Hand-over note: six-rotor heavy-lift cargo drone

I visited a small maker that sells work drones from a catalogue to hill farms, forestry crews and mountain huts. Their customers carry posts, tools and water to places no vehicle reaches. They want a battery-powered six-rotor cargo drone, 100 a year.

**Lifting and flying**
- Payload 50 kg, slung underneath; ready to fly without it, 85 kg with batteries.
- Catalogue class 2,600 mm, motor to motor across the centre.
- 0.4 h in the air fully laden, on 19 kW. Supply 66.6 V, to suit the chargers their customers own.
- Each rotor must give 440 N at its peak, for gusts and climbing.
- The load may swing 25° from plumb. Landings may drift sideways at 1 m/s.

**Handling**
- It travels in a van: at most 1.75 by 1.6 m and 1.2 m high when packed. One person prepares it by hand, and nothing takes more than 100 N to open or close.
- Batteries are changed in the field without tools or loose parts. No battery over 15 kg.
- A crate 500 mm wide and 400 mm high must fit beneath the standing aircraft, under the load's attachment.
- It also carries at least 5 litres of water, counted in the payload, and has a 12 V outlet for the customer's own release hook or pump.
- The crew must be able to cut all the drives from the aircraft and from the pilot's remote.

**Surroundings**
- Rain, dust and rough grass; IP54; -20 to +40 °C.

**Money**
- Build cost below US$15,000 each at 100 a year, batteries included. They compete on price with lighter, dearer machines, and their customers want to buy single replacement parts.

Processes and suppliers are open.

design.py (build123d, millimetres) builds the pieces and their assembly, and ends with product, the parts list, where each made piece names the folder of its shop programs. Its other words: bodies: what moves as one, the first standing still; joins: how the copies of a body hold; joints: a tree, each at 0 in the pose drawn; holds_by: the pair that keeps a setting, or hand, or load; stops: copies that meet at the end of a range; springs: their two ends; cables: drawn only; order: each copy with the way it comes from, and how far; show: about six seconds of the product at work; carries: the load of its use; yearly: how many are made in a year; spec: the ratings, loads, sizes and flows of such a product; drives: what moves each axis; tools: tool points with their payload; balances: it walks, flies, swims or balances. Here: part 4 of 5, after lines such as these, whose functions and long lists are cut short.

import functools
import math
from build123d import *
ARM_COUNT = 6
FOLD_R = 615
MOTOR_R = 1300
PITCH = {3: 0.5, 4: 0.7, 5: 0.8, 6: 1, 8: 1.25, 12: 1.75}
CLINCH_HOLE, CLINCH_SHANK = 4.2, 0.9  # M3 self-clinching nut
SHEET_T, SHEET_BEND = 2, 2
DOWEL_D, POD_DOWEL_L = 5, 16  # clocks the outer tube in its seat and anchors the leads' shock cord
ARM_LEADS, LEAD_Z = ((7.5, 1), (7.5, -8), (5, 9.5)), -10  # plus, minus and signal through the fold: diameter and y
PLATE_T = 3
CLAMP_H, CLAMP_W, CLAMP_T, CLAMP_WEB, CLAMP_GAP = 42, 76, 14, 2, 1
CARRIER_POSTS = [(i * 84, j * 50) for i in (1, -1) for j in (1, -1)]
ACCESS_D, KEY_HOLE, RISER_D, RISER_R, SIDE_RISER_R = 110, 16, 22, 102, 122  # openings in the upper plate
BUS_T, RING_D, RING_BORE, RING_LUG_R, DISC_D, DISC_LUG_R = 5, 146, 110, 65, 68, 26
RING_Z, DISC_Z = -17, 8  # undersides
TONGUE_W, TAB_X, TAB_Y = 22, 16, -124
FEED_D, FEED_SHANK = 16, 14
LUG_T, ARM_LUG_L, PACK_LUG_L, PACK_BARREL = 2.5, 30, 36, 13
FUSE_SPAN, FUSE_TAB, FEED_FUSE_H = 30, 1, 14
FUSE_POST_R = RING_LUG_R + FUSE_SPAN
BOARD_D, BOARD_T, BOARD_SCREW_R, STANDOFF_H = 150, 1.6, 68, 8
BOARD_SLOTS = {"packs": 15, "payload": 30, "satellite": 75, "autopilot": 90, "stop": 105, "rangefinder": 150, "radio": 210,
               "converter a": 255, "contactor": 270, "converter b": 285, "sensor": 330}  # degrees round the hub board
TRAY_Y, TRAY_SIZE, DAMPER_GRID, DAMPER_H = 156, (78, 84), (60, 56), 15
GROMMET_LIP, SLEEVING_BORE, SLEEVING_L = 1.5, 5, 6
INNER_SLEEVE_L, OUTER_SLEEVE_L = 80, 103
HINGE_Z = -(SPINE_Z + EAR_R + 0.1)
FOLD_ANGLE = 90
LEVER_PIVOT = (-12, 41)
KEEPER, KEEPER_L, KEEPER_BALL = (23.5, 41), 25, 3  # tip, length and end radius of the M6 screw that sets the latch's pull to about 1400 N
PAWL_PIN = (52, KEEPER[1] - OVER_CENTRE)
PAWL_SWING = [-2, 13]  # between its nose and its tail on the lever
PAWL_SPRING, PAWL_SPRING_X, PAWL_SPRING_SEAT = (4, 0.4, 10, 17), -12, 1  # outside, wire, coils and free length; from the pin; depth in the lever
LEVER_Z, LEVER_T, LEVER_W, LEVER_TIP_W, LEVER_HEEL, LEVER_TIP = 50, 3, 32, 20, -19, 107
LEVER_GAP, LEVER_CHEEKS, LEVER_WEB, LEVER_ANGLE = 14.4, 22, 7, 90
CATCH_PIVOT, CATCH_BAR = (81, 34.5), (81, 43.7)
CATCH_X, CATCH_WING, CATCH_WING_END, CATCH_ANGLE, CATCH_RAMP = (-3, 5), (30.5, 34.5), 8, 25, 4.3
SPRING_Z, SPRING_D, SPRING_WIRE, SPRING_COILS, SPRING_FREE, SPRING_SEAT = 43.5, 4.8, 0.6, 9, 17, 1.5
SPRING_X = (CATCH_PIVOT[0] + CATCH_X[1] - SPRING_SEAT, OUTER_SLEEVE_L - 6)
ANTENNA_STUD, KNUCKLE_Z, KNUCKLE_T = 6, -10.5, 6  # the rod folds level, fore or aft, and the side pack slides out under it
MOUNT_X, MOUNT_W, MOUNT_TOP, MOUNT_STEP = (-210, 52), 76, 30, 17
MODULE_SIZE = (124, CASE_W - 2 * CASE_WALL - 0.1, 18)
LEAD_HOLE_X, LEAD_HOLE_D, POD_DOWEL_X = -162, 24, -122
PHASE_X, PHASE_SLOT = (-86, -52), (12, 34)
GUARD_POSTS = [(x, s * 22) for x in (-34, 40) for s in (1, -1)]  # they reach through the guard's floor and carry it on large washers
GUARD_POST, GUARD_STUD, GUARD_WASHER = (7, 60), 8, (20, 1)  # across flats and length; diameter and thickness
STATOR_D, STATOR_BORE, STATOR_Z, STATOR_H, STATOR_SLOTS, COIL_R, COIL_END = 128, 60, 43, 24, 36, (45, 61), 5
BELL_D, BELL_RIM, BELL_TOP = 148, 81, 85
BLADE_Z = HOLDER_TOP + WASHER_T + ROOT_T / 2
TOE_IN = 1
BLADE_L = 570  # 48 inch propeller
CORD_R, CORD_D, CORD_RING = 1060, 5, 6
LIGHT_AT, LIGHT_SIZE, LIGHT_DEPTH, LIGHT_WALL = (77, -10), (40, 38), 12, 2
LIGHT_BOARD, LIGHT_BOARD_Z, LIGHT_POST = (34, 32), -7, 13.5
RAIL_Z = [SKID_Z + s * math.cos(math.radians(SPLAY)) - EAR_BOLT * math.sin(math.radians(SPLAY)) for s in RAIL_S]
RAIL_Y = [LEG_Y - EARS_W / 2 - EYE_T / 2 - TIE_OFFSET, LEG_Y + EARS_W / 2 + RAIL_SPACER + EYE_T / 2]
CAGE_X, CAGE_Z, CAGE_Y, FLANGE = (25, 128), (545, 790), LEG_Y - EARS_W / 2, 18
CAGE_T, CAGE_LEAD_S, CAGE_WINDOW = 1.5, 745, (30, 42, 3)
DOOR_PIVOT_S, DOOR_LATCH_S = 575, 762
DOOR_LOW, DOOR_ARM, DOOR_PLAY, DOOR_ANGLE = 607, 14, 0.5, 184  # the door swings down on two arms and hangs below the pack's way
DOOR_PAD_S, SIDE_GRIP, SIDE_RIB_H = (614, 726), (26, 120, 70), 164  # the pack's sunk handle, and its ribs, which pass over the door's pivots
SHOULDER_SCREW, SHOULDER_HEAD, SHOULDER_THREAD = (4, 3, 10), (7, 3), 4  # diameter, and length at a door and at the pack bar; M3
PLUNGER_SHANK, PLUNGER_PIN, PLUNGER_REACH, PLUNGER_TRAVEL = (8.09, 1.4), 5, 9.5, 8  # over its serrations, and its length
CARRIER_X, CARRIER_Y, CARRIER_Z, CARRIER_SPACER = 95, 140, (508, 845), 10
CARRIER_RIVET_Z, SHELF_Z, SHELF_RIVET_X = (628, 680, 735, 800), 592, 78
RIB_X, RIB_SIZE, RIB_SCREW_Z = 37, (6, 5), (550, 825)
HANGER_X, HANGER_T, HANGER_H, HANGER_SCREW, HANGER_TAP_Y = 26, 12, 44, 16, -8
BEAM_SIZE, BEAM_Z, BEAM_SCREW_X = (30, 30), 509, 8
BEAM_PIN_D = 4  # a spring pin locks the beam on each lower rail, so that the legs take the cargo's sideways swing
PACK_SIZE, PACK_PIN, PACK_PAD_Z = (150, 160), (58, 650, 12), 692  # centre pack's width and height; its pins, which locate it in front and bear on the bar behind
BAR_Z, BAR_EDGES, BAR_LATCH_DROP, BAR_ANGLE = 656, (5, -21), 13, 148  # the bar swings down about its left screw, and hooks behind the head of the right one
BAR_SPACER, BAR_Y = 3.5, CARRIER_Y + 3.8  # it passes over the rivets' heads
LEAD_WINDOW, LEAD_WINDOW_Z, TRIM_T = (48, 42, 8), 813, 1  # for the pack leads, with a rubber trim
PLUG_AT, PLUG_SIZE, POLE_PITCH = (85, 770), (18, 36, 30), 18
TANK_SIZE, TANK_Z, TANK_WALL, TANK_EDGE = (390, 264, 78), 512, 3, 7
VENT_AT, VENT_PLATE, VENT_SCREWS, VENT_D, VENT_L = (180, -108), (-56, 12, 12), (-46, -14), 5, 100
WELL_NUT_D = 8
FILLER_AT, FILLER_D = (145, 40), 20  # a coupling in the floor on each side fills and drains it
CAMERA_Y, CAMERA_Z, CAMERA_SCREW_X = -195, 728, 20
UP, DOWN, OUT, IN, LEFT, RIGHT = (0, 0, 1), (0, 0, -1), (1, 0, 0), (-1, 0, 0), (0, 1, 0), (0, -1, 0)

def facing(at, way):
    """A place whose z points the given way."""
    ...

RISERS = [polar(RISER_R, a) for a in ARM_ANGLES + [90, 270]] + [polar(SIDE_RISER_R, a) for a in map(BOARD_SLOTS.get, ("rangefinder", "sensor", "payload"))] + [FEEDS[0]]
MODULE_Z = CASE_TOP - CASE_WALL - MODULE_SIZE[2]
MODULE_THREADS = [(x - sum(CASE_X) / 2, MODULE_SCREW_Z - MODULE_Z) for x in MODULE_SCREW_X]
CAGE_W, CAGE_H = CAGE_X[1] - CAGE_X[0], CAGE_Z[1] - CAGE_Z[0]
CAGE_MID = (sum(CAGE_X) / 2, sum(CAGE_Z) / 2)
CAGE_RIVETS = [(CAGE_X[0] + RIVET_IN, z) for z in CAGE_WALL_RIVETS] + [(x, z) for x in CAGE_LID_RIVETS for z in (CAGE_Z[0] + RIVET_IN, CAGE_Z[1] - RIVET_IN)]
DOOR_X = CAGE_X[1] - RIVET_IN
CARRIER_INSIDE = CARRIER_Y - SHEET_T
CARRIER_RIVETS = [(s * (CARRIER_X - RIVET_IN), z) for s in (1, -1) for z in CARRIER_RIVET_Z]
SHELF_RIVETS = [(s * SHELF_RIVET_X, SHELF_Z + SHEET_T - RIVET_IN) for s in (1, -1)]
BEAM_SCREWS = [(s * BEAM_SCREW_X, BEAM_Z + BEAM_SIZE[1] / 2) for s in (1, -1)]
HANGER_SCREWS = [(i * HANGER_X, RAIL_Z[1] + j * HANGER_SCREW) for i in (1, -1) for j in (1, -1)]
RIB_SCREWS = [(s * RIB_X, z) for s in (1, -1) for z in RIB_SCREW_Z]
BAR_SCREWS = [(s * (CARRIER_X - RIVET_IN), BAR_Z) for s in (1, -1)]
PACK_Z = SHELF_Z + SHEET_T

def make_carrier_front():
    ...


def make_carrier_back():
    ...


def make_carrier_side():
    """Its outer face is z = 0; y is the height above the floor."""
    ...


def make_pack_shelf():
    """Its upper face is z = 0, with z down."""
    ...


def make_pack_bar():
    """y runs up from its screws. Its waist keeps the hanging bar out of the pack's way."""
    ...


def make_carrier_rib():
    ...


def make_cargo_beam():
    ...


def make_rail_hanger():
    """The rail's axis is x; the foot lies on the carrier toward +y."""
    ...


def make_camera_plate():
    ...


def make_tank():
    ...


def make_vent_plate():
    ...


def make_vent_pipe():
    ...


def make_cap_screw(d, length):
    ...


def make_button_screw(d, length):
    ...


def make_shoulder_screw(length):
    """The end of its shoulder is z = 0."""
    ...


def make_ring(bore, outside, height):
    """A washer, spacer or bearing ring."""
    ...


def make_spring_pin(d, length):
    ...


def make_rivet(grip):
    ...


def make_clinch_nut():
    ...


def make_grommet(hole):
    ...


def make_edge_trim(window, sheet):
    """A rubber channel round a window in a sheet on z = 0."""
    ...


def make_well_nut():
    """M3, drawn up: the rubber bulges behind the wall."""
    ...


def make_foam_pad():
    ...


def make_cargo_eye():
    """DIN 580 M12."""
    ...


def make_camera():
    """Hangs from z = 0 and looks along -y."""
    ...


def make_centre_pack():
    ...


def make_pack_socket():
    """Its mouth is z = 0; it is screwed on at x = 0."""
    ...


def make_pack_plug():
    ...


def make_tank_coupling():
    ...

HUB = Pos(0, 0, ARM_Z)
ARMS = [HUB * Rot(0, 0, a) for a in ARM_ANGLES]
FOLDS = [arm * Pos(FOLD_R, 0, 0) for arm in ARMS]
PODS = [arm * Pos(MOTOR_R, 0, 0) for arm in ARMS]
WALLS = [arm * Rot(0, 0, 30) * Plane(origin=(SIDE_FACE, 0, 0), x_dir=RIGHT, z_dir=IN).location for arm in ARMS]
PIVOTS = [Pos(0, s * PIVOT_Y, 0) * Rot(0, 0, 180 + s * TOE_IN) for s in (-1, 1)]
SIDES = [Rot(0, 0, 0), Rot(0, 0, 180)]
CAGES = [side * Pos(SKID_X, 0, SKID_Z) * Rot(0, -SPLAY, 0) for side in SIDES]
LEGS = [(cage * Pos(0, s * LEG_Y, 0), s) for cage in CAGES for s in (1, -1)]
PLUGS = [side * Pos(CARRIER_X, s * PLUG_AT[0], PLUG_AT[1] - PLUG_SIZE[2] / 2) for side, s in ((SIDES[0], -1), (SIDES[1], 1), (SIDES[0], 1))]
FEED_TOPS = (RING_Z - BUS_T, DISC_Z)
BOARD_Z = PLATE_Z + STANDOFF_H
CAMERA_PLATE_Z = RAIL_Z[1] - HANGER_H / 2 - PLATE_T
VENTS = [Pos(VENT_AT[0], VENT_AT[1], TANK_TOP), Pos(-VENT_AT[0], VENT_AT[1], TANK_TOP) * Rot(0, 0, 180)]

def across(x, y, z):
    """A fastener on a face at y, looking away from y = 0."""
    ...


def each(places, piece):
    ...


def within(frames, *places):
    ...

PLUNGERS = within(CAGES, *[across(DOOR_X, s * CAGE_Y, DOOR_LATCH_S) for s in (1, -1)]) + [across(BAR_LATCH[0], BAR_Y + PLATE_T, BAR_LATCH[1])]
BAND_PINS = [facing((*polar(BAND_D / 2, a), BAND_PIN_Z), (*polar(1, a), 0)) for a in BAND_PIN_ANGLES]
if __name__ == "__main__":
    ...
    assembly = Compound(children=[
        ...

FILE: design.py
        *each(within(SIDES, Plane(origin=(CARRIER_X, 0, 0), x_dir=RIGHT, z_dir=IN).location), make_carrier_side()),  # Carrier side
        *each([Pos(*at, CARRIER_Z[1]) for at in CARRIER_POSTS], make_ring(5.3, 10, CARRIER_SPACER)),  # Carrier spacer
        *each([facing((*at, CARRIER_Z[1] - SHEET_T), DOWN) for at in CARRIER_POSTS], make_cap_screw(5, 25)),  # Carrier screw
        Plane.XZ.offset(CARRIER_INSIDE).location * make_carrier_front(),  # Carrier front-1
        Plane.XZ.offset(-CARRIER_Y).location * make_carrier_back(),  # Carrier back-1
        Pos(0, 0, PACK_Z) * Rot(180, 0, 0) * make_pack_shelf(),  # Pack shelf-1
        *each([across(x, s * CARRIER_Y, z) for s in (-1, 1) for x, z in CARRIER_RIVETS + SHELF_RIVETS], make_rivet(2 * SHEET_T)),  # Carrier rivet
        *each([Pos(s * RIB_X, -CARRIER_Y, 0) for s in (1, -1)], make_carrier_rib()),  # Carrier rib
        *each([facing((x, -CARRIER_INSIDE, z), LEFT) for x, z in RIB_SCREWS], make_button_screw(3, 6)),  # Rib screw
        *each(within(SIDES, *[Pos(s * HANGER_X, -RAIL_Y[1], RAIL_Z[1]) for s in (1, -1)]), make_rail_hanger()),  # Rail hanger
        *each(within(SIDES, *[facing((x, -CARRIER_INSIDE, z), LEFT) for x, z in HANGER_SCREWS]), make_button_screw(4, 8)),  # Hanger screw
        Pos(0, 0, CAMERA_PLATE_Z) * make_camera_plate(),  # Camera plate-1
        Pos(0, CAMERA_Y, CAMERA_PLATE_Z) * make_camera(),  # Camera-1
        *each([Pos(s * CAMERA_SCREW_X, CAMERA_Y, CAMERA_PLATE_Z + PLATE_T) for s in (1, -1)]
              + [facing((s * HANGER_X, HANGER_TAP_Y - RAIL_Y[1], CAMERA_PLATE_Z), DOWN) for s in (1, -1)], make_button_screw(4, 8)),  # Camera screw
        Pos(0, 0, BEAM_Z) * make_cargo_beam(),  # Cargo beam-1
        *each([Pos(0, s * RAIL_Y[0], BEAM_Z + BEAM_SIZE[1]) for s in (-1, 1)], make_spring_pin(BEAM_PIN_D, BEAM_SIZE[1])),  # Beam pin
        *each([across(x, s * CARRIER_Y, z) for s in (-1, 1) for x, z in BEAM_SCREWS], make_button_screw(5, 12)),  # Beam screw
        Pos(0, 0, BEAM_Z) * Rot(180, 0, 0) * make_cargo_eye(),  # Cargo eye-1
        Pos(0, 0, PACK_Z) * make_centre_pack(),  # Centre battery-1
        Pos(0, BAR_Y + PLATE_T, BAR_Z) * Rot(90, 0, 0) * make_pack_bar(),  # Pack bar-1
        *each([facing((x, CARRIER_INSIDE - SHEET_T, z), RIGHT) for x, z in BAR_SCREWS], make_clinch_nut()),  # Bar nut
        *each([across(x, CARRIER_INSIDE - SHEET_T + CLINCH_SHANK, z) for x, z in BAR_SCREWS], make_shoulder_screw(SHOULDER_SCREW[2])),  # Bar screw
        across(BAR_SCREWS[1][0], CARRIER_Y, BAR_Z) * make_ring(4.3, 8, BAR_SPACER),  # Bar spacer-1
        *each(PLUGS, make_pack_socket()),  # Pack socket
        *each(within(PLUGS, Plane(origin=(0, 0, LEAD_WINDOW_Z - PLUG_AT[1] + PLUG_SIZE[2] / 2), x_dir=RIGHT, z_dir=IN).location),
              make_edge_trim(LEAD_WINDOW, SHEET_T)),  # Carrier trim
        *each(PLUGS, make_pack_plug()),  # Pack plug
        *each(within(PLUGS, *[facing((-SHEET_T, s * 12, PLUG_SIZE[2] - 8), IN) for s in (1, -1)]), make_button_screw(4, 8)),  # Plug screw
        Pos(0, 0, TANK_Z) * make_tank(),  # Tank-1
        *each(within(VENTS, *[Pos(x, 0, 0) for x in VENT_SCREWS]), make_well_nut()),  # Well nut
        *each(within(VENTS, Pos(0, 0, -TANK_WALL)), make_grommet(WELL_NUT_D)),  # Vent grommet
        *each(within(VENTS, Pos(0, 0, GROMMET_LIP)), make_vent_plate()),  # Vent plate
        *each(within(VENTS, Pos(0, 0, -TANK_WALL - 2)), make_vent_pipe()),  # Vent pipe
        *each(within(VENTS, *[Pos(x, 0, GROMMET_LIP + PLATE_T) for x in VENT_SCREWS]), make_button_screw(3, 16)),  # Vent screw
        *each([facing((s * FILLER_AT[0], FILLER_AT[1], TANK_Z), DOWN) for s in (1, -1)], make_tank_coupling()),  # Tank coupling
        *each(within(CAGES, *[Plane(origin=(CAGE_X[1] - CAGE_T, 0, s), x_dir=LEFT, z_dir=IN).location for s in DOOR_PAD_S])
              + [Pos(0, -CARRIER_INSIDE, PACK_PAD_Z) * Rot(-90, 0, 0)] + [Pos(0, s * CARRIER_Y / 2, SHELF_Z) * Rot(180, 0, 0) for s in (1, -1)]
              + within(CAGES, Pos(CAGE_MID[0], 0, CAGE_Z[1] - CAGE_T) * Rot(180, 0, 90)), make_foam_pad()),  # Foam pad
    ])

BLACK, GREY, CARBON = "#17181a anodised aluminium", "#303236 anodised aluminium", "#303236 paint"


def made(folder, material="aluminium 6061-T6", finish=BLACK, **more):
    return {"folder": folder, "material": material, "finish": finish, **more}


def bought(name, material=None, finish=None, grams=None, **more):
    given = {"bought": name, "material": material, "finish": finish, "grams": grams, **more}
    return {key: value for key, value in given.items() if value is not None}


def screw(name, finish="stainless steel"):
    return {"bought": name, "finish": finish}


def thread(d, start, end, male=False, pitch=None):
    return {"male": male, "d": d, "pitch": pitch or PITCH[d], "from": list(start), "to": list(end)}


def end_threads(d, low, high, depth):
    return [thread(d, (0, 0, low), (0, 0, low + depth)), thread(d, (0, 0, high), (0, 0, high - depth))]


def feed_through(top):
    foot = -PLATE_T - FEED_SHANK
    return bought(f"sealed feed-through terminal M8, 12 mm copper core, 500 A, 1000 A for a minute, {top + CLAMP_H} high", "copper in PBT", "#a02018 plastic" if top < 0 else "black plastic", 40 + (top + CLAMP_H),
                  threads=end_threads(8, foot, top + CLAMP_H, 14) + [thread(FEED_D, (0, 0, foot), (0, 0, -1), True, 1)])


SHEET, TUBE = "aluminium 5052-H32", "aluminium 7075-T6"
MOTOR = "frameless outrunner motor kit 128 x 24, 36 slots, 42 poles, 55 rpm/V, 67 V, 9 kW peak"
STOP = "mushroom stop switch for a 16 mm hole, latching, 1 NC and 1 NO, 24 V 3 A"
ANTENNA = "omnidirectional rod antenna 18 x 160 with a friction knuckle"
PAYLOAD = "sealed panel socket M12, 5 poles, keyed, with cap, 4 A"
BLADES = "folding carbon-fibre propeller blade, 48 inch, foam core, bushed 12 mm eye, sold in balanced pairs, 3600 rpm"
CONNECTOR = "keyed, latching anti-spark battery connector, 2 poles 100 V 350 A and 4 signal pins"
PACK = "with handle, fuse, thermistors and a protection board that reports cell voltages, temperature and charge by isolated CAN"
PLUNGER = "self-clinching spring plunger with a serrated shank for an 8 mm hole, pin 5, travel 8, 4 to 10 N, with rest position"
PIECES = {
    "Lower plate": made("lower_plate", finish=CARBON), "Upper plate": made("upper_plate", finish=CARBON),
    "Root clamp": made("root_clamp"), "Shear sleeve": made("shear_sleeve", TUBE, "aluminium"), "Hub post": made("hub_post", finish="#b01e1e anodised aluminium"),
    "Wall panel": made("wall_panel", SHEET, "#202124 paint"), "Rear panel": made("rear_panel", SHEET, "#202124 paint"),
    "Canopy": made("canopy", "ASA", "#2c3036 plastic"), "Mast foot": made("mast_foot"), "Mast": made("mast"),
    "Plus busbar": made("plus_busbar", "copper", "tin"), "Minus busbar": made("minus_busbar", "copper", "tin"),
    "Hub board": made("hub_board", "FR4", "green"), "Autopilot tray": made("autopilot_tray", SHEET, GREY),
    "Inner tube": made("inner_tube", TUBE, CARBON), "Antenna tube": made("antenna_tube", TUBE, CARBON), "Outer tube": made("outer_tube", TUBE, CARBON),
    "Antenna collar": made("antenna_collar"), "Inner sleeve": made("inner_sleeve"), "Outer sleeve": made("outer_sleeve"),
    "Hinge pin": made("hinge_pin", "alloy steel 42CrMo4", "nickel"), "Latch lever": made("latch_lever", TUBE, "#26272a anodised aluminium"),
    "Latch pawl": made("latch_pawl", "stainless steel 420", "stainless steel"), "Safety catch": made("safety_catch", TUBE, "#e0201c anodised aluminium"),
    "Catch spring": made("catch_spring", "stainless steel 304", "stainless steel"), "Pawl spring": made("pawl_spring", "stainless steel 304", "stainless steel"),
    "Motor mount": made("motor_mount"), "Tube strap": made("tube_strap"), "Controller case": made("controller_case"),
    "Motor base": made("motor_base"), "Bearing spacer": made("bearing_spacer", finish="aluminium"), "Motor bell": made("motor_bell"),
    "Shaft spacer": made("shaft_spacer", finish="aluminium"),
    "Motor shaft": made("motor_shaft", "stainless steel 303", "stainless steel"), "Retainer": made("retainer", "stainless steel 303", "stainless steel"),
    "Blade holder": made("blade_holder", TUBE), "Blade plate": made("blade_plate", TUBE),
    "Blade sleeve": made("blade_sleeve", "stainless steel 303", "stainless steel"),
    "Pod guard": made("pod_guard", "foam", "#b9bbc0 plastic"),  # steam-moulded polypropylene beads
    "Light bezel": made("light_bezel", "PC", "black plastic"), "Light board": made("light_board", "FR4", "green"),
    "Leg socket": made("leg_socket"), "Leg": made("leg", TUBE, "#1e1f22 paint"), "Skid tee": made("skid_tee"), "Leg collar": made("leg_collar"),
    "Skid": made("skid", TUBE, "#1e1f22 paint"), "Skid sleeve": made("skid_sleeve", "foam", "#77787c plastic"), "Middle sleeve": made("middle_sleeve", "foam", "#77787c plastic"),
    "Leg clamp": made("leg_clamp"), "Lower rail": made("lower_rail"), "Upper rail": made("upper_rail"),
    "Tank fitting": made("tank_fitting"), "Rail end": made("rail_end"),
    "Cage end": made("cage_end", SHEET), "Cage lid": made("cage_lid", SHEET, GREY), "Cage wall": made("cage_wall", SHEET), "Cage door": made("cage_door", SHEET),
    "Carrier side": made("carrier_side", SHEET), "Carrier front": made("carrier_front", SHEET), "Carrier back": made("carrier_back", SHEET),
    "Pack shelf": made("pack_shelf", SHEET), "Pack bar": made("pack_bar"), "Carrier rib": made("carrier_rib", finish="anodised aluminium"),
    "Rail hanger": made("rail_hanger"), "Camera plate": made("camera_plate"), "Cargo beam": made("cargo_beam"),
    "Tank": made("tank", "HDPE", "#ececee plastic"), "Vent plate": made("vent_plate"), "Vent pipe": made("vent_pipe", "PA6", "black plastic"),
    "Leg brace": made("leg_brace"),

    "Motor stator": bought(MOTOR, "laminated silicon steel", "steel", 980), "Motor windings": bought(MOTOR, "copper, varnished", "copper", 480),
    "Motor rotor": bought(MOTOR, "steel", "#a9a9a9 steel", 400), "Motor magnets": bought(MOTOR, "neodymium magnets", "nickel", 200),
    "Bearing outer ring": bought("BEARING 6004"), "Bearing inner ring": bought("BEARING 6004"),  # sealed, clearance C3
    **{f"Blade {hand}": bought(f"{BLADES}, {hand}", "carbon-fibre laminate", "#454a52 plastic", 170) for hand in ("CCW", "CW")},
    "Speed controller": bought("potted field-oriented speed controller 100 V 200 A, isolated PWM input, 12 V light output, with flying leads", "potted board", "black plastic", 220,
                               threads=[thread(3, (x, s * MODULE_SIZE[1] / 2, z), (x, s * (MODULE_SIZE[1] / 2 - 6), z)) for s in (1, -1) for x, z in MODULE_THREADS]),
    "Light lens": bought("four-lamp lens array 29 x 28", "acrylic", "clear", 2),
    "Blade strap": bought("rubber blade tie with a hook, 5 mm, for a 50 mm arm", "rubber EPDM", "black rubber", 14, flexible=True),
    "Friction washer": bought("composite thrust washer 12 x 30 x 1", "mild steel strip with sintered bronze and PTFE lining", "blackened steel", 4),
    "Hinge bush": bought("flanged composite bush 8 x 10 x 7.5, flange 15", "mild steel strip with sintered bronze and PTFE lining", "tin-plated steel", 2.3),
    "Arm seal": bought("split flanged pipe grommet for 50 mm tube, 54 hole", "rubber EPDM", "black rubber", 5),
    "Cable sleeve": bought("split rubber cable sleeve 5 x 10, 6 long", "rubber EPDM", "black rubber", 0.4),
    "Coax liner": bought("rubber cable sleeve 6 x 8, 2.5 long", "rubber EPDM", "black rubber", 0.1),
    "Canopy tape": bought("self-adhesive EPDM foam tape 10 x 4.5", "foam", "black rubber", 7),
    "Grommet": bought("split rubber grommet 10 x 7 x 3", "rubber EPDM", "black rubber", 0.5), "Vent grommet": bought("rubber grommet 8 x 5 x 3", "rubber EPDM", "black rubber", 0.4),
    "Cage trim": bought("rubber edge trim for 1.5 mm sheet", "rubber EPDM", "black rubber", 1.5), "Carrier trim": bought("rubber edge trim for 2 mm sheet", "rubber EPDM", "black rubber", 1.8),
    "Deck grommet": bought("rubber grommet 22 x 19 x 3", "rubber EPDM", "black rubber", 1.3),
    "Mast seal": bought("rubber sleeve for a 14 mm tube in a 20 mm hole, 18 long", "rubber EPDM", "black rubber", 4),
    "Lead seal": bought("split three-hole sealing insert with two ribs, for a 47 mm bore", "rubber EPDM", "black rubber", 28),
    "Tube bush": bought("open rubber end bush for 50 x 1.2 tube", "rubber EPDM", "black rubber", 6),
    "Lead liner": bought("rubber cable sleeve 21 x 24, 12 long", "rubber EPDM", "black rubber", 1.7),
    **{f"{pole} terminal boot": bought("push-on insulating boot for an M8 terminal, slit for its lugs", "silicone", f"{colour} rubber", 7)
       for pole, colour in (("Plus", "red"), ("Minus", "black"))},
    "Foam pad": bought("self-adhesive EPDM foam tape 10 x 3", "foam", "black rubber", 0.4),

    "Well nut": bought("rubber well nut M3 with brass insert, 8 mm hole", "rubber EPDM", "black rubber", 1.2, threads=[thread(3, (0, 0, -6), (0, 0, -11))]),
    "Satellite antenna": bought("GNSS receiver puck with compass, socket for a 14 mm mast, CAN, 12 V 1 W", "ASA case", "#2a2c30 plastic", 70),
    "Antenna knuckle": bought(ANTENNA, "brass", "blackened steel", 12, threads=[thread(12, (0, 0, 0), (0, 0, ANTENNA_STUD), True, 1)]),
    "Radio antenna": bought(ANTENNA, "ASA", "#d9dde3 plastic", 25),
    "Payload socket": bought(PAYLOAD, "PA6, brass", "black plastic", 12, threads=[thread(FEED_D, (0, 0, -10), (0, 0, -0.5), True, 1)]),
    "Payload socket nut": bought(PAYLOAD, "brass", "nickel", 3.5, threads=[thread(FEED_D, (0, 0, 0), (0, 0, 4), pitch=1)]),
    "Arm fuse": bought("bolt-down fuse 125 A 80 V, slow, holes 30 apart", "copper in ceramic", "white plastic", 7),
    "Feed fuse": bought("sealed terminal fuse block M8, two fuses 5 A and one 1 A, 125 V DC", "PBT, copper", "#a02018 plastic", 12),
    "Fuse post": bought("busbar insulator 14 x 30, M5", "glass-filled polyester", "#a02018 plastic", 11, threads=end_threads(5, 0, RING_Z + BUS_T + CLAMP_H, 10)),
    "Plus feed-through terminal": feed_through(FEED_TOPS[0]), "Minus feed-through terminal": feed_through(FEED_TOPS[1]),
    "Contactor": bought("sealed bistable DC contactor 100 V 500 A, 1000 A for a minute, with pre-charge, two coils 12 V 1.5 A that cut themselves off", "PBT, copper", "black plastic", 430,
                        threads=[thread(8, (-TAB_X, TAB_Y, RING_Z), (-TAB_X, TAB_Y, RING_Z - 14))]),
    "Current sensor": bought("Hall current sensor 1000 A with an isolated 100 V voltage input, CAN, 12 V", "PBT", "#2050a0 plastic", 45),
    "Insulator": bought("busbar insulator 16 x 25, M5", "glass-filled polyester", "#a02018 plastic", 12, threads=end_threads(5, 0, RING_Z + CLAMP_H, 10)),
    "Arm lug": bought("tubular cable lug 10 mm2 M5", "tinned copper", "tin", 6), "Pack lug": bought("insulated tubular cable lug 25 to 35 mm2 M8", "tinned copper", "tin", 16),
    "Standoff": bought("brass board pillar M3, 8 high, tapped through", "brass", "brass", 1.41, threads=end_threads(3, 0, STANDOFF_H, 4)),
    "Converter": bought("sealed DC-DC converter, 36 to 90 V in, 12 V 5 A out, fused input", "aluminium case", "aluminium", 85),
    "Radio": bought("video, data and control radio 2.4 GHz and 900 MHz, Ethernet camera port, CAN, stop output, 12 V 6 W", "aluminium case", "black paint", 70),
    "Autopilot": bought("autopilot with three inertial units and barometer, two CAN ports, 8 PWM outputs, 12 V 4 W", "aluminium case", "#d06a1c paint", 90),
    "Damper": bought("soft gel buffer mount 12 x 15 M3 for 30 g, two tapped holes", "silicone with steel plates", "black rubber", 4, threads=end_threads(3, 0, DAMPER_H, 5)),
    "Rangefinder": bought("laser rangefinder, CAN, 12 V 1 W", "ABS case", "black plastic", 15),
    "Camera": bought("forward camera in yoke, single-pair Ethernet, 12 V 3 W", "aluminium case", "#1c1e24 paint", 180,
                     threads=[thread(4, (s * CAMERA_SCREW_X, 0, 0), (s * CAMERA_SCREW_X, 0, -7)) for s in (1, -1)]),
    "Stop button": bought(STOP, "PA6", "red plastic", 16, threads=[thread(16, (0, 0, -9.5), (0, 0, -0.5), True, 1)]),
    "Stop button nut": bought(STOP, "PA6", "grey plastic", 1.5, threads=[thread(16, (0, 0, 0), (0, 0, 4), pitch=1)]),
    "Side battery": bought(f"lithium battery pack 18S 66.6 V 34 Ah {PACK}", "semi-solid NMC pouch cells of 300 Wh/kg, 10 C peak, thin ABS case", "#1b1c20 plastic", 9400),
    "Centre battery": bought(f"lithium battery pack 18S 66.6 V 45 Ah {PACK}", "semi-solid NMC pouch cells of 300 Wh/kg, 10 C peak, thin ABS case", "#1b1c20 plastic", 12400),
    "Pack socket": bought(CONNECTOR + ", panel socket", "PA6, copper", "black plastic", 35,
                          threads=[thread(4, (0, s * 12, PLUG_SIZE[2] - 8), (8, s * 12, PLUG_SIZE[2] - 8)) for s in (1, -1)]),
    "Pack plug": bought(CONNECTOR + ", plug", "PA6, copper", "black plastic", 35),
    "Tank coupling": bought("spin-weld quick coupling with shut-off valve and cap, 20 mm", "HDPE", "black plastic", 12),
    "Skid plug": bought("rubber end plug for 40 x 1.2 tube", "rubber EPDM", "black rubber", 9),
    "Cargo eye": bought("eye bolt DIN580 M12, 340 kg, stainless A2", "stainless steel", "stainless steel", 163,
                        threads=[thread(12, (0, 0, -20.5), (0, 0, 0), True)]),
    "Rail spacer": bought("aluminium round spacer M5 x 20, plain, outside 13", "aluminium", BLACK, 6),
    "Guard spacer": bought("aluminium round spacer M4 x 20, plain, outside 8", "aluminium", "aluminium", 1.9),
    "Canopy spacer": bought("aluminium round spacer M3 x 3, plain, outside 6", "aluminium", "aluminium", 0.16),
    "Carrier spacer": bought("aluminium round spacer M5 x 10, plain, outside 10", "aluminium", "aluminium", 1.5),
    "Bar spacer": bought("round spacer M4 x 3.5, bore 4.3, outside 8, nylon", "PA6", "black plastic", 0.15),
    "Guard post": bought("male-female hexagon standoff M4 x 60 + 8, 7 across flats, aluminium", "aluminium", "aluminium", 6.8,
                         threads=[thread(4, (0, 0, 0), (0, 0, GUARD_STUD), True), thread(4, (0, 0, -GUARD_POST[1]), (0, 0, GUARD_STUD + 2 - GUARD_POST[1]))]),
    "Guard washer": bought("large or penny washer M4, 20 x 1, stainless", "stainless steel", "stainless steel", 2.4),
    "Wave washer": bought("wave spring washer 12 x 18 x 0.2, for 12 mm shaft, 25 N", "spring steel", "bright steel", 0.216, flexible=True),
    "Band pin": bought("slotted spring pin ISO 8752 2.5 x 8, heavy duty, 4.38 kN", "spring steel", "blackened steel", 0.18, flexible=True),
    "Beam pin": bought("slotted spring pin ISO 8752 4 x 30, heavy duty, stainless A2", "stainless steel", "stainless steel", 1.8, flexible=True),
    "Plunger body": bought(PLUNGER, "zinc steel", "zinc steel", 5), "Plunger pin": bought(PLUNGER, "steel pin, aluminium knob", "aluminium", 5),
    **{name: bought(f"precision shoulder screw 4 x {length}, M3 x 4, stainless", "stainless steel", "stainless steel", 1.1 + length / 10,
                    threads=[thread(3, (0, 0, 0), (0, 0, -SHOULDER_THREAD), True)]) for name, length in zip(("Door screw", "Bar screw"), SHOULDER_SCREW[1:])},
    "Root washer": screw("ISO7089 M5"), "Pod dowel": bought("ISO2338 5x16"), "Catch pin": screw("ISO2338 3x22"),
    "Latch pin": bought("hardened dowel pin 5 m6 x 22, stainless, ISO 8734", "hardened stainless steel", "stainless steel", 3.3),
    "Keeper screw": bought("ball-ended set screw M6 x 25, class 45H", "hardened steel", "zinc steel", 5, threads=[thread(6, (0, 0, KEEPER_BALL - KEEPER_L), (0, 0, 0), True)]),
    "Keeper nut": screw("ISO4035 M6"),
    "Hinge clip": screw("DIN6799 6"), "Spring screw": screw("ISO4026 M6x6"), "Blade washer": screw("ISO7089 M8"), "Feed nut": screw("ISO4035 M16x1"),
    "Light screw": screw("TAPPING 2.2x6.5"), "Vent screw": screw("ISO7380 M3x16", "blackened steel"),
    **{name: screw("ISO7040 M5") for name in ("Root nut", "Tee nut", "Leg nut", "Rail nut", "Cage nut", "Contactor nut")},
    **{name: screw("CLINCH M3") for name in ("Door nut", "Bar nut", "Canopy nut")},
    "Cage rivet": screw("RIVET 3x3", "aluminium"), "Carrier rivet": screw("RIVET 3x4", "aluminium"),
    **{name: screw("ISO4762 " + size) for name, size in {
        "Root bolt": "M5x100", "Post screw": "M5x12", "Foot screw": "M3x8", "Contactor screw": "M5x16", "Insulator screw": "M5x10", "Terminal screw": "M8x16",
        "Lug screw": "M5x8", "Standoff screw": "M3x6", "Board screw": "M3x5", "Collar screw": "M4x14", "Cross bolt": "M4x65", "Strap screw": "M4x20",
        "Case screw": "M4x10", "Motor screw": "M6x25", "Retainer screw": "M8x20", "Holder screw": "M6x25", "Blade bolt": "M8x35", "Socket screw": "M5x100",
        "Tee bolt": "M5x25", "Leg bolt": "M5x50", "Rail bolt": "M5x50", "Cage bolt": "M5x25", "Carrier screw": "M5x25",
        "Root screw": "M5x25", "Fuse post screw": "M5x10", "Fuse screw": "M5x6", "Tie bolt": "M5x30"}.items()},
    **{name: screw("ISO7380 " + size) for name, size in {
        "Unit screw": "M3x5", "Damper screw": "M3x6", "Guard screw": "M4x30", "Leg collar screw": "M3x4", "Guard floor screw": "M4x8", "Beam screw": "M5x12", "Rib screw": "M3x6",
        "Hanger screw": "M4x8", "Camera screw": "M4x8", "Plug screw": "M4x8", "Mast screw": "M3x5", "Module screw": "M3x6"}.items()},
    "Pinch screw": screw("ISO4762 M5x30", "blackened steel"), "Wall screw": screw("ISO7380 M4x10", "blackened steel"),
    "Canopy screw": screw("ISO7380 M3x10", "blackened steel"),
}

ARM_NUMBERS = range(ARM_COUNT)
CORD_PARK = MOTOR_R - BLADE_L - CORD_D / 2 - 1.5 - CORD_R  # just past the folded blades' tips
CORD_TRAVEL = [FOLD_R + OUTER_SLEEVE_L + CORD_RING / 2 - CORD_R, 20]  # from the fold joint until it wedges on the widening blades
BLADE_OPEN = 90 + TOE_IN
CABLE_BEND = 3.2  # diameters
PER_ARM = {"Root clamp": 2, "Wall screw": 4, "Cross bolt": 4, "Pinch screw": 2, "Hinge bush": 2, "Latch pin": 2, "Catch pin": 2, "Tube strap": 3,
           "Strap screw": 6, "Case screw": 4, "Motor screw": 4, "Bearing outer ring": 2, "Bearing inner ring": 2, "Holder screw": 4, "Blade sleeve": 2,
           "Friction washer": 4, "Blade washer": 2, "Blade bolt": 2, "Guard screw": 2, "Guard spacer": 2, "Light screw": 2,
           "Wave washer": 2, "Module screw": 4, "Band pin": len(BAND_PINS), **dict.fromkeys(("Guard post", "Guard washer", "Guard floor screw"), len(GUARD_POSTS))}


def copies(name, *numbers):
    return [f"{name}-{n}" for n in numbers]


def run(name, last, first=1, step=1):
    return copies(name, *range(first, last + 1, step))


def of_arm(k, *names):
    return [copy for name in names for copy in run(name, (k + 1) * PER_ARM.get(name, 1), k * PER_ARM.get(name, 1) + 1)]


def blades(k):
    return run("Blade CW" if k % 2 else "Blade CCW", k // 2 * 2 + 2, k // 2 * 2 + 1)


def inner_tube(k):
    return f"Inner tube-{k - k // 3}" if k % 3 else f"Antenna tube-{k // 3 + 1}"


def wall_panel(k):
    return "Rear panel-1" if k == 1 else f"Wall panel-{max(k, 1)}"


def spot(frame, *at):
    return [round(v, 3) for v in (frame * Pos(*at)).position]


def heading(frame, way):
    return [round(v, 6) for v in (frame * Pos(*way)).position - frame.position]


def put(names, way=None, travel=40, frame=HUB, **more):
    return {"put": names, **({"from": heading(frame, way), "travel": travel} if way else {}), **more}


def group(name, *steps):
    return {"group": name, "steps": list(steps)}


def arm_bodies(k):
    n, mine = k + 1, functools.partial(of_arm, k)
    return {f"arm {n}": mine("Outer sleeve", "Outer tube", "Hinge bush", "Catch spring", "Spring screw", "Motor mount", "Pod dowel", "Tube strap", "Strap screw",
                             "Controller case", "Speed controller", "Case screw", "Motor base", "Motor screw", "Motor stator", "Motor windings",
                             "Bearing outer ring", "Bearing spacer", "Pod guard", "Guard screw", "Light bezel", "Light lens", "Light board", "Light screw",
                             "Guard spacer", "Tube bush", "Lead liner", "Keeper screw", "Keeper nut", "Module screw", "Guard post", "Guard washer",
                             "Guard floor screw")
            + mine("Cross bolt")[2:] + mine("Pinch screw")[1:] + mine("Catch pin")[1:],
            f"lever {n}": mine("Latch lever", "Pawl spring") + mine("Latch pin")[1:] + mine("Catch pin")[:1],
            f"pawl {n}": mine("Latch pawl"), f"catch {n}": mine("Safety catch"), f"strap {n}": mine("Blade strap"),
            f"rotor {n}": mine("Motor bell", "Motor rotor", "Motor magnets", "Band pin", "Motor shaft", "Bearing inner ring", "Shaft spacer", "Retainer", "Retainer screw",
                               "Blade holder", "Holder screw", "Blade sleeve", "Friction washer", "Wave washer", "Blade plate", "Blade washer", "Blade bolt"),
            f"blade {n}a": blades(k)[:1], f"blade {n}b": blades(k)[1:]}


def arm_joins(k):
    mine = functools.partial(of_arm, k)
    pairs = [("Outer sleeve", "Outer tube", "clamp"), ("Hinge bush", "Outer sleeve", "press"), ("Pod dowel", "Motor mount", "press"),
             ("Speed controller", "Controller case", "glue"), ("Motor stator", "Motor base", "glue"), ("Bearing outer ring", "Motor base", "press"),
             ("Bearing inner ring", "Motor shaft", "press"), ("Motor shaft", "Motor bell", "press"), ("Motor rotor", "Motor bell", "press"),
             ("Band pin", "Motor rotor", "press"), ("Band pin", "Motor bell", "press"),
             ("Light bezel", "Pod guard", "press"), ("Light lens", "Light bezel", "glue"), ("Tube strap", "Outer tube", "clamp"),
             ("Guard spacer", "Pod guard", "press"), ("Tube bush", "Outer tube", "press"), ("Lead liner", "Motor mount", "press"),
             # Thread locker on what turns with the rotor
             ("Retainer screw", "Motor shaft", "glue"), ("Holder screw", "Motor bell", "glue"), ("Blade bolt", "Blade holder", "glue")]
    return [[a, b, how] for first, second, how in pairs for a in mine(first) for b in mine(second)] + [
        [*mine("Inner sleeve"), inner_tube(k), "clamp"], *[[seal, inner_tube(k), "press"] for seal in mine("Arm seal", "Lead seal")],
        [*mine("Canopy nut"), wall_panel(k), "press"],
        *[[clamp, inner_tube(k), "clamp"] for clamp in mine("Root clamp")],
        *[[pin, part, "press"] for pin, part in zip(mine("Latch pin", "Catch pin"), mine("Inner sleeve", "Latch lever", "Latch lever", "Outer sleeve"))]]


def arm_joints(k):
    n, mine, fold, pod = k + 1, functools.partial(of_arm, k), FOLDS[k], PODS[k]
    unlatched, parked = {f"catch {n}": CATCH_ANGLE, f"lever {n}": LEVER_ANGLE}, {f"strap {n}.slide": CORD_PARK}
    stowed = {**parked, f"strap {n}.turn": 180}

    def hinge(name, on, moves, xz, way, **more):
        return {"name": name, "type": "hinge", "on": on, "moves": moves, "at": spot(fold, xz[0], 0, xz[1]), "axis": heading(fold, way), **more}

    return [
        hinge(f"fold {n}", "frame", f"arm {n}", (0, HINGE_Z), LEFT, range=[0, FOLD_ANGLE], after=unlatched, holds_by=mine("Latch pawl", "Keeper screw")),
        hinge(f"catch {n}", f"arm {n}", f"catch {n}", CATCH_PIVOT, LEFT, range=[0, CATCH_ANGLE]),
        hinge(f"lever {n}", "frame", f"lever {n}", LEVER_PIVOT, RIGHT, range=[0, LEVER_ANGLE], after={f"catch {n}": CATCH_ANGLE},
              holds_by=mine("Safety catch") + mine("Catch pin")[:1]),
        hinge(f"pawl {n}", f"lever {n}", f"pawl {n}", PAWL_PIN, RIGHT, range=PAWL_SWING, after=unlatched),
        # The strap is for transport. It is slipped off the tips and turned hook up; the crew then unhooks it and takes it off the arm before flight
        {"name": f"strap {n}", "type": "turn-slide", "on": f"arm {n}", "moves": f"strap {n}", "at": spot(ARMS[k], CORD_R, 0, 0), "axis": heading(pod, OUT),
         "range": {"slide": CORD_TRAVEL}, "after": parked, "holds_by": mine("Blade strap", "Outer tube")},
        {"name": f"rotor {n}", "type": "hinge", "on": f"arm {n}", "moves": f"rotor {n}", "at": spot(pod, 0, 0, BELL_TOP), "axis": list(DOWN if k % 2 else UP),
         "after": {**stowed, f"blade {n}a": BLADE_OPEN, f"blade {n}b": BLADE_OPEN}},
        *[{"name": f"blade {n}{side}", "type": "hinge", "on": f"rotor {n}", "moves": f"blade {n}{side}", "at": spot(pod * pivot, 0, 0, BLADE_Z), "axis": list(way),
           "range": [0, 2 * BLADE_OPEN], "after": stowed, "holds_by": [washer, blade]}
          for side, pivot, way, washer, blade in zip("ab", PIVOTS, (UP, DOWN), mine("Friction washer")[::2], blades(k))]]


def arm_stops(k):
    n, mine = k + 1, functools.partial(of_arm, k)
    screws = mine("Holder screw")
    meetings = [(f"fold {n}", 0, mine("Outer sleeve", "Inner sleeve")), (f"fold {n}", FOLD_ANGLE, mine("Outer sleeve", "Inner sleeve")),
                (f"catch {n}", 0, mine("Safety catch", "Outer sleeve")), (f"catch {n}", CATCH_ANGLE, mine("Safety catch", "Outer sleeve")),
                (f"lever {n}", 0, mine("Latch lever", "Outer sleeve")), (f"lever {n}", LEVER_ANGLE, mine("Latch lever", "Inner sleeve")),
                (f"strap {n}.slide", CORD_TRAVEL[0], mine("Blade strap", "Outer sleeve")), (f"strap {n}.slide", CORD_TRAVEL[1], [*mine("Blade strap"), blades(k)[1 - k % 2]]),
                (f"pawl {n}", PAWL_SWING[0], mine("Latch pawl", "Latch lever")), (f"pawl {n}", PAWL_SWING[1], mine("Latch pawl", "Latch lever")),
                (f"blade {n}a", 0, [blades(k)[0], screws[3]]), (f"blade {n}a", 2 * BLADE_OPEN, [blades(k)[0], screws[1]]),
                (f"blade {n}b", 0, [blades(k)[1], screws[2]]), (f"blade {n}b", 2 * BLADE_OPEN, [blades(k)[1], screws[0]])]
    return [{"joint": joint, "at": at, "between": pair} for joint, at, pair in meetings]


def arm_springs(k):
    n, fold, x = k + 1, FOLDS[k], PAWL_PIN[0] + PAWL_SPRING_X
    return [{"copy": f"Catch spring-{n}", "from": [f"catch {n}", spot(fold, SPRING_X[0], 0, SPRING_Z)], "to": [f"arm {n}", spot(fold, SPRING_X[1], 0, SPRING_Z)]},
            {"copy": f"Pawl spring-{n}", "from": [f"pawl {n}", spot(fold, x, 0, PAWL_PIN[1])], "to": [f"lever {n}", spot(fold, x, 0, LEVER_Z + PAWL_SPRING_SEAT)]}]


def arm_steps(k):
    n, mine = k + 1, functools.partial(of_arm, k)
    go = functools.partial(put, frame=ARMS[k])
    bearings = list(zip(mine("Bearing outer ring"), mine("Bearing inner ring")))
    # The collar goes on a quarter turn round, so that the coaxial lead comes out through its thread, and takes the lead into its groove as it is turned back
    collar = [go([f"Coax liner-{k // 3 + 1}"], RIGHT), go([f"Antenna collar-{k // 3 + 1}"], OUT, 240), go([f"Collar screw-{k // 3 + 1}"], LEFT)] if k % 3 == 0 else []
    return [
        group(f"bell {n}", go(mine("Motor bell")), go(mine("Motor shaft"), UP, 65), go(mine("Motor rotor", "Motor magnets"), DOWN, 50),
              *[go([pin], UP, 15, frame=PODS[k] * place) for pin, place in zip(mine("Band pin"), BAND_PINS)]),
        group(f"motor {n}", go(mine("Motor base")), go(list(bearings[1]), DOWN, 50), go(mine("Motor stator", "Motor windings"), UP), go([f"@bell {n}"], UP, 60),
              go(mine("Bearing spacer", "Shaft spacer"), DOWN), go(list(bearings[0]), DOWN), go(mine("Retainer"), DOWN), go(mine("Retainer screw"), DOWN)),
        group(f"controller {n}", go(mine("Controller case")), go(mine("Speed controller"), DOWN),
              go(mine("Module screw")[:2], LEFT), go(mine("Module screw")[2:], RIGHT)),
        group(f"light {n}", go(mine("Light bezel")), go(mine("Light lens"), IN), go(mine("Light board"), IN), go(mine("Light screw"), IN)),
        group(f"pod {n}", go(mine("Motor mount")), go(mine("Pod dowel", "Lead liner"), UP), go([f"@motor {n}"], UP), go(mine("Motor screw"), DOWN, 50),
              go([f"@controller {n}"], UP), go(mine("Case screw"), UP, 50)),
        group(f"outer arm {n}", go(mine("Outer sleeve")), go(mine("Hinge bush")[:1], LEFT), go(mine("Hinge bush")[1:], RIGHT), go(mine("Safety catch"), UP, 50),
              go(mine("Catch pin")[1:], LEFT, 50), go(mine("Catch spring"), OUT), go(mine("Spring screw"), OUT), go(mine("Keeper screw"), IN),
              go(mine("Keeper nut"), IN), go(mine("Outer tube"), OUT, 110), go(mine("Tube bush"), IN),
              go(mine("Cross bolt")[2:] + mine("Pinch screw")[1:], LEFT, 80), go([f"@pod {n}"], UP, 100), go(mine("Tube strap"), DOWN),
              go(mine("Strap screw"), DOWN), go(mine("Guard post"), DOWN), go(mine("Pod guard"), DOWN, 100), go(mine("Guard washer"), DOWN), go(mine("Guard floor screw"), DOWN),
              *[go([mine(name)[j]], way, 60) for j, way in enumerate((LEFT, RIGHT)) for name in ("Guard spacer", "Guard screw")],
              go([f"@light {n}"], OUT)),
        group(f"lever {n}", go(mine("Latch lever")), go(mine("Pawl spring"), DOWN), go(mine("Latch pawl"), DOWN), go(mine("Latch pin")[1:], LEFT)),
        group(f"whole arm {n}", go([inner_tube(k)]), go(mine("Lead seal"), OUT), *collar, go(mine("Inner sleeve"), OUT, 100),
              go(mine("Cross bolt")[:2] + mine("Pinch screw")[:1], LEFT, 80), go([f"@outer arm {n}"], OUT), go(mine("Hinge pin"), LEFT, 60),
              go(mine("Hinge clip"), DOWN), go([f"@lever {n}"], UP), go(mine("Latch pin")[:1] + mine("Catch pin")[:1], LEFT, 50))]


def every_arm(*names):
    return [copy for k in ARM_NUMBERS for copy in of_arm(k, *names)]


def hub_steps():
    lower, upper = (every_arm("Root clamp")[half::2] for half in (0, 1))
    button = [put(["Stop button-1"], LEFT), put(["Stop button nut-1"], RIGHT)]
    return [
        group("plus side", put(["Plus busbar-1"]), put(["Current sensor-1"], RIGHT, 60)),
        group("deck", put(["Upper plate-1"]), put(run("Deck grommet", len(RISERS)) + run("Grommet", 2), UP),
              put(run("Standoff", 4) + run("Damper", 4) + run("Converter", 2) + ["Radio-1", "Mast foot-1"], UP),
              put(run("Standoff screw", 4) + run("Damper screw", 4) + ["Cable sleeve-1"], DOWN), put(run("Unit screw", 6) + run("Foot screw", 3), UP)),
        *[group(f"wall {k + 1}", put([wall_panel(k)]), put(of_arm(k, "Canopy nut"), UP, 20, WALLS[k]), *button * (k == 1)) for k in ARM_NUMBERS],
        put(["Lower plate-1"]), put(run("Cable sleeve", 4, 2), UP), put(["Payload socket-1"], DOWN), put(["Payload socket nut-1"], UP),
        put(run("Hub post", 8) + run("Insulator", 3) + run("Fuse post", ARM_COUNT) + ["Plus feed-through terminal-1", "Minus feed-through terminal-1"], UP),
        put(run("Post screw", 4) + run("Insulator screw", 3) + run("Fuse post screw", ARM_COUNT) + run("Feed nut", 2), DOWN),
        put(["Contactor-1"], UP, 90), put(run("Contactor screw", 2), UP, 90), put(run("Contactor nut", 2), DOWN),
        put(["@plus side", "Minus busbar-1"], UP, 100), put(run("Arm fuse", ARM_COUNT) + ["Feed fuse-1"], UP, 80),
        put(run("Insulator screw", 6, 4) + run("Terminal screw", 3) + run("Fuse screw", ARM_COUNT), UP, 80), put(lower, UP, 100),
        put([f"@whole arm {k + 1}" for k in ARM_NUMBERS], UP, 150), put(run("Root screw", ARM_COUNT), DOWN),
        # The lugs come crimped on the arms' leads
        put(run("Arm lug", 12), UP, 80), put(run("Lug screw", ARM_COUNT) + run("Fuse post screw", 12, 7), UP, 80), put(upper, UP, 60),
        put(run("Leg brace", 4), UP, 100), put(["@deck"], UP, 80),
        put(run("Shear sleeve", 12), UP, 100), put(run("Root washer", 12), DOWN), put(run("Root bolt", 24), DOWN, 120), put(run("Root washer", 24, 13), UP),
        put(run("Root nut", 24) + run("Post screw", 12, 5), UP, 60), put(run("Leg socket", 4), DOWN), put(run("Socket screw", 16), UP, 120),
        *[put([f"@wall {k + 1}"], DOWN, 45, WALLS[k]) for k in ARM_NUMBERS],
        *[put(of_arm(k, "Wall screw")[j::2], path=[heading(ARMS[k], (30, 0, 0)), [0, 0, z]]) for k in ARM_NUMBERS for j, z in enumerate((150, -150))],
        put(every_arm("Arm seal"), in_place="opened"), put(["Hub board-1", "Autopilot tray-1"], UP), put(run("Board screw", 4) + run("Damper screw", 8, 5), UP), put(["Autopilot-1", "Mast-1"], UP),
        put(["Mast screw-1"], LEFT, 15), put(["Canopy tape-1"], in_place="wound"), *[put(of_arm(k, "Canopy spacer"), DOWN, 30, WALLS[k]) for k in ARM_NUMBERS],
        put(["Canopy-1"], UP, 150), *[put(of_arm(k, "Canopy screw"), DOWN, 30, WALLS[k]) for k in ARM_NUMBERS],
        put(["Mast seal-1"], UP, 100), put(["Satellite antenna-1"], UP), put(["Mast screw-2"], LEFT)]


def gear_steps(side):
    """One skid with its two legs."""
    go, first = functools.partial(put, frame=CAGES[side]), 2 * side + 1
    steps = [go([f"Skid-{side + 1}"]), go([f"Middle sleeve-{side + 1}"], LEFT, 520)]
    ends = ((first, LEFT, RIGHT), (first + 1, RIGHT, LEFT))
    for n, out, back in ends:
        steps += [go([f"Skid tee-{n}"], out, 300), go([f"Skid sleeve-{n}"], out, 240), go([f"Skid plug-{n}"], out), go([f"Leg-{n}"], UP, 60),
                  go([f"Tee bolt-{n}"], out), go([f"Tee nut-{n}"], back), go([f"Leg collar-{n}"], UP, 750), go([f"Leg collar screw-{n}"], out),
                  *[go([clamp], UP, 340) for clamp in run("Leg clamp", 3 * n, 3 * n - 2)]]
    return [group(f"gear {side + 1}", *steps), go([f"@gear {side + 1}"], DOWN, 80),
            *[step for n, out, back in ends for step in (go([f"Leg bolt-{n}"], out, 60), go([f"Leg nut-{n}"], back, 20))]]


def rail_steps(level):
    """Spacers, bolts and nuts between the four legs and their rails."""
    steps = []
    for j, (leg, s) in enumerate(LEGS):
        steps += [put([f"Rail spacer-{j + 1}"], DOWN, 30, leg)] * level
        steps += [put([f"{('Tie', 'Rail')[level]} bolt-{j + 1}"], (0, s, 0), 60, leg), put([f"Rail nut-{4 * level + j + 1}"], (0, -s, 0), 20, leg)]
    return steps


def carrier_steps():
    faces = []
    for j, (name, out, back) in enumerate((("front", RIGHT, LEFT), ("back", LEFT, RIGHT))):
        faces += [group(f"{name} face", put([f"Carrier {name}-1"]), put(run("Rail hanger", 2 * j + 2, 2 * j + 1) + run("Carrier rib", 2 - 2 * j), out),
                        put(run("Hanger screw", 4 * j + 4, 4 * j + 1) + run("Rib screw", 4 - 4 * j) + ["Foam pad-5"] * (1 - j), back), put([f"Upper rail-{j + 1}"], OUT, 200),
                        put([f"Rail end-{2 - j}"], OUT), put([f"Rail end-{3 + j}"], IN)),
                  put([f"@{name} face"], out, 60), put(run("Carrier rivet", 10 * j + 10, 10 * j + 1), out, 30)]
    return [
        group("right side", put(["Carrier side-1"]), put(copies("Pack socket", 1, 3) + copies("Carrier trim", 1, 3), OUT), put(copies("Plug screw", 1, 2, 5, 6), IN),
              put(["Bar nut-1"], RIGHT)),
        group("left side", put(["Carrier side-2"]), put(["Pack socket-2", "Carrier trim-2"], IN), put(copies("Plug screw", 3, 4), OUT), put(["Bar nut-2"], RIGHT)),
        *[put(copies("Pack lug", n, n + 3), DOWN) for n in (1, 2, 3)], put(copies("Terminal screw", 4, 5), DOWN),
        put(["Plus terminal boot-1", "Minus terminal boot-1"], DOWN),
        put(run("Carrier spacer", 4), DOWN), put(["@right side", "@left side"], DOWN, 80), put(run("Carrier screw", 4), DOWN), put(["Pack shelf-1"], DOWN),
        put(run("Foam pad", 7, 6), DOWN),
        *faces, *rail_steps(1), put(["Rangefinder-1"], DOWN), put(run("Unit screw", 8, 7), DOWN),
        group("camera", put(["Camera plate-1"]), put(["Camera-1"], DOWN), put(run("Camera screw", 2), UP)),
        put(["@camera"], RIGHT, 80), put(run("Camera screw", 4, 3), DOWN),
        group("tank", put(["Tank-1"]), put(run("Tank coupling", 2), DOWN), put(run("Well nut", 4) + run("Vent grommet", 2), UP), put(run("Vent plate", 2), UP),
              put(run("Vent screw", 4) + run("Vent pipe", 2), UP)),
        group("cradle", put(["Cargo beam-1"]), put(run("Lower rail", 2), OUT, 250), put(run("Beam pin", 2), UP),
              put(run("Tank fitting", 2), OUT), put(run("Tank fitting", 4, 3), IN), put(["Cargo eye-1"], DOWN)),
        put(["@tank"], DOWN, 200), put(["@cradle"], DOWN, 60), put(run("Beam screw", 2), RIGHT), put(run("Beam screw", 4, 3), LEFT), *rail_steps(0),
        group("bar", put(["Pack bar-1"]), put(["Plunger body-5", "Plunger pin-5"], LEFT)), put(["Centre battery-1"], LEFT, 300), put(["Bar spacer-1"], LEFT),
        put(["@bar"], LEFT), put(run("Bar screw", 2), LEFT)]


def cage_steps(side):
    n, go = side + 1, functools.partial(put, frame=CAGES[side])
    half = lambda name, count, j: run(name, count * (2 * side + j + 1), count * (2 * side + j) + 1)
    ends = ((0, LEFT, RIGHT), (1, RIGHT, LEFT))
    return [
        group(f"cage {n}", go([f"Cage wall-{n}"]), go([f"Cage trim-{n}"], IN), go(half("Cage lid", 1, 0), DOWN), go(half("Cage lid", 1, 1), UP), go([f"Foam pad-{7 + n}"], DOWN, 20),
              *[go(half(name, count, j), out) for j, out, back in ends for name, count in (("Cage end", 1), ("Cage rivet", len(CAGE_RIVETS)))]),
        go([f"@cage {n}"], OUT), *[step for j, out, back in ends for step in (go(half("Cage bolt", 2, j), out), go(half("Cage nut", 2, j), back, 20))],
        go([f"Side battery-{n}"], OUT, CAGE_W),
        group(f"door {n}", go([f"Cage door-{n}"]), go(run("Foam pad", 2 * n, 2 * n - 1), IN), *[go(half("Door nut", 1, j), back, 20) for j, out, back in ends]),
        go([f"@door {n}"], OUT), *[go(half("Door screw", 1, j), out) for j, out, back in ends],
        *[go(half("Plunger body", 1, j) + half("Plunger pin", 1, j), out) for j, out, back in ends]]


def pack_bodies():
    doors = {f"door {n}": [f"Cage door-{n}", *[copy for name in ("Door nut", "Door screw", "Foam pad") for copy in run(name, 2 * n, 2 * n - 1)]] for n in (1, 2)}
    return {**doors, "bar": ["Pack bar-1", "Plunger body-5"], **{f"plunger {n}": [f"Plunger pin-{n}"] for n in range(1, len(PLUNGERS) + 1)}}


def pack_joints():
    """Each plunger has its own spring, and a rest that keeps it pulled while the pack is changed."""
    pulled = lambda *numbers: {f"plunger {n}": PLUNGER_TRAVEL for n in numbers}
    return [*[{"name": f"door {n}", "type": "hinge", "on": "frame", "moves": f"door {n}", "at": spot(cage, DOOR_X, 0, DOOR_PIVOT_S), "axis": heading(cage, LEFT),
               "range": [0, DOOR_ANGLE], "after": {**pulled(2 * n - 1, 2 * n), f"antenna {n}": 90}, "holds_by": [f"Plunger pin-{2 * n}", f"Cage door-{n}"]}
              for n, cage in enumerate(CAGES, 1)],
            {"name": "bar", "type": "hinge", "on": "frame", "moves": "bar", "at": [BAR_SCREWS[1][0], BAR_Y, BAR_Z], "axis": list(LEFT), "range": [0, BAR_ANGLE],
             "after": pulled(5), "holds_by": ["Plunger pin-5", "Carrier back-1"]},
            *[{"name": f"plunger {n}", "type": "slide", "on": "bar" if n == 5 else "frame", "moves": f"plunger {n}", "at": spot(place, 0, 0, 0), "axis": heading(place, UP),
               "range": [0, PLUNGER_TRAVEL], "holds_by": [f"Plunger body-{n}", f"Plunger pin-{n}"]} for n, place in enumerate(PLUNGERS, 1)]]


def pack_stops():
    meetings = [*[(f"door {n}", at, [f"Cage door-{n}", f"Cage lid-{lid}"]) for n in (1, 2) for at, lid in ((0, 2 * n), (DOOR_ANGLE, 2 * n - 1))],
                ("bar", 0, ["Pack bar-1", "Bar screw-1"]), ("bar", BAR_ANGLE, ["Pack bar-1", "Leg clamp-11"]),
                *[(f"plunger {n}", at, [f"Plunger pin-{n}", f"Plunger body-{n}"]) for n in range(1, len(PLUNGERS) + 1) for at in (0, PLUNGER_TRAVEL)]]
    return [{"joint": joint, "at": at, "between": pair} for joint, at, pair in meetings]


def propeller_steps():
    washers = every_arm("Friction washer")
    layers = [every_arm("Blade holder"), every_arm("Holder screw"), every_arm("Blade sleeve"), washers[::2], [b for k in ARM_NUMBERS for b in blades(k)],
              washers[1::2], every_arm("Wave washer"), every_arm("Blade plate"), every_arm("Blade washer"), every_arm("Blade bolt")]
    return [put(layer, UP, 50) for layer in layers] + [put(every_arm("Blade strap"), in_place="tied")]


def lead(d, colour, *corners, bend=None):
    """A cable in straight runs between corners (body, point), with round bends; bend: the diameter of a thicker one that it is tied to."""
    points = [Vector(*at) for body, at in corners]
    ways = [(b - a).normalized() for a, b in zip(points, points[1:])]
    through = [(corners[0][0], points[0], ways[0])]
    for (body, at), point, before, after in zip(corners[1:], points[1:], ways, ways[1:]):
        turn, radius = math.radians(before.get_angle(after)) / 2, CABLE_BEND * (bend or d)
        reach = max(radius * math.tan(turn), d / 2)
        middle = [(body, point + (after - before).normalized() * radius * (1 / math.cos(turn) - 1), (before + after).normalized())] if turn > 0.4 else []
        through += [(body, point - before * reach, before), *middle, (body, point + after * reach, after)]
    through.append((corners[-1][0], points[-1], ways[-1]))
    return {"d": d, "finish": f"{colour} rubber", "through": [[body, [round(v, 2) for v in at], [round(v, 4) for v in way]] for body, at, way in through]}


def via(frame, *points, body="frame"):
    return [(body, spot(frame, *at)) for at in points]


PLUG_Z = BOARD_Z + BOARD_T + 3  # the hub board's plugs
BOARD_EDGE = BOARD_D / 2 - 3
PAIR = (("red", 1), ("black", -1))
FLOOR_RUN = -31  # small leads cross under the arms' leads
SLACK_START, SLACK_STEP, SLACK_H, SLACK_BENDS = FOLD_R + 85, 50, 19, 7  # waves in the outer tube give the 46 mm that the fold takes

def arm_cables(k):
    arm, pod, outer = ARMS[k], PODS[k], functools.partial(via, body=f"arm {k + 1}")
    (plus_d, plus_y), (minus_d, minus_y), (signal_d, signal_y) = ARM_LEADS
    plus_z, minus_z = RING_Z + BUS_T + FUSE_TAB + 4.5, DISC_Z + BUS_T + 4.5
    to_module = lambda x, y, z: outer(pod, (LEAD_HOLE_X + x, y, z), (LEAD_HOLE_X + x, y, MODULE_Z))

    def over_fold(y, last_z):
        levels = [LEAD_Z, *[SLACK_H * (-1) ** j for j in range(SLACK_BENDS)], last_z]
        return via(arm, (500, y, LEAD_Z), (FOLD_R - 10, y, LEAD_Z)) + outer(arm, (FOLD_R + 18, y, LEAD_Z), *[(SLACK_START + j * SLACK_STEP, y, z) for j, z in enumerate(levels)])

    return [
        lead(plus_d, "red", *via(arm, (FUSE_POST_R + ARM_LUG_L, 0, plus_z), (135, 0, plus_z), (170, 5, LEAD_Z)), *over_fold(plus_y, LEAD_Z), *to_module(4, 4.5, LEAD_Z)),
        lead(minus_d, "black", *via(arm, (DISC_LUG_R + ARM_LUG_L, 0, minus_z), (85, 0, minus_z), (180, -6, LEAD_Z)), *over_fold(minus_y, LEAD_Z), *to_module(4, -4.5, LEAD_Z)),
        lead(signal_d, "grey", *via(arm, (BOARD_EDGE, 0, PLUG_Z), (RISER_R - 2, 2, PLUG_Z), (RISER_R - 2, 12, 6), (400, 14, 6)), *over_fold(signal_y, 2), *to_module(-6, 2, 2)),
        # A shock cord tied round the sleeved leads pulls them back into the outer tube with 20 N as the arm opens
        lead(3, "white", *outer(arm, (SLACK_START, signal_y + 2, LEAD_Z), (SLACK_START + SLACK_STEP, 17, -8)),
             *outer(pod, (LEAD_HOLE_X + 15, 17, 6), (POD_DOWEL_X, DOWEL_D / 2, MOUNT_TOP - POD_DOWEL_L + 3))),
        *[lead(5, "black", *outer(pod, (PHASE_X[0], y, MODULE_Z), (PHASE_X[0], y, -2), (PHASE_X[1], y, -2), (PHASE_X[1], y, STATOR_Z - COIL_END))) for y in (-6, 0, 6)],
        *[lead(1.6, colour, *outer(pod, (PHASE_X[0], 12 + s, MODULE_Z), (PHASE_X[0], 12 + s, s - 3), (-45, 12 + s, s - 3), (20, 0, LIGHT_AT[1] + s),
                                   (LIGHT_AT[0] + LIGHT_BOARD_Z - BOARD_T, 0, LIGHT_AT[1] + s))) for colour, s in PAIR]]


def from_board(name, *points):
    """From a plug of the hub board, in a frame whose x runs out through that plug."""
    return via(HUB * Rot(0, 0, BOARD_SLOTS[name]), (BOARD_EDGE, 0, PLUG_Z), *points)
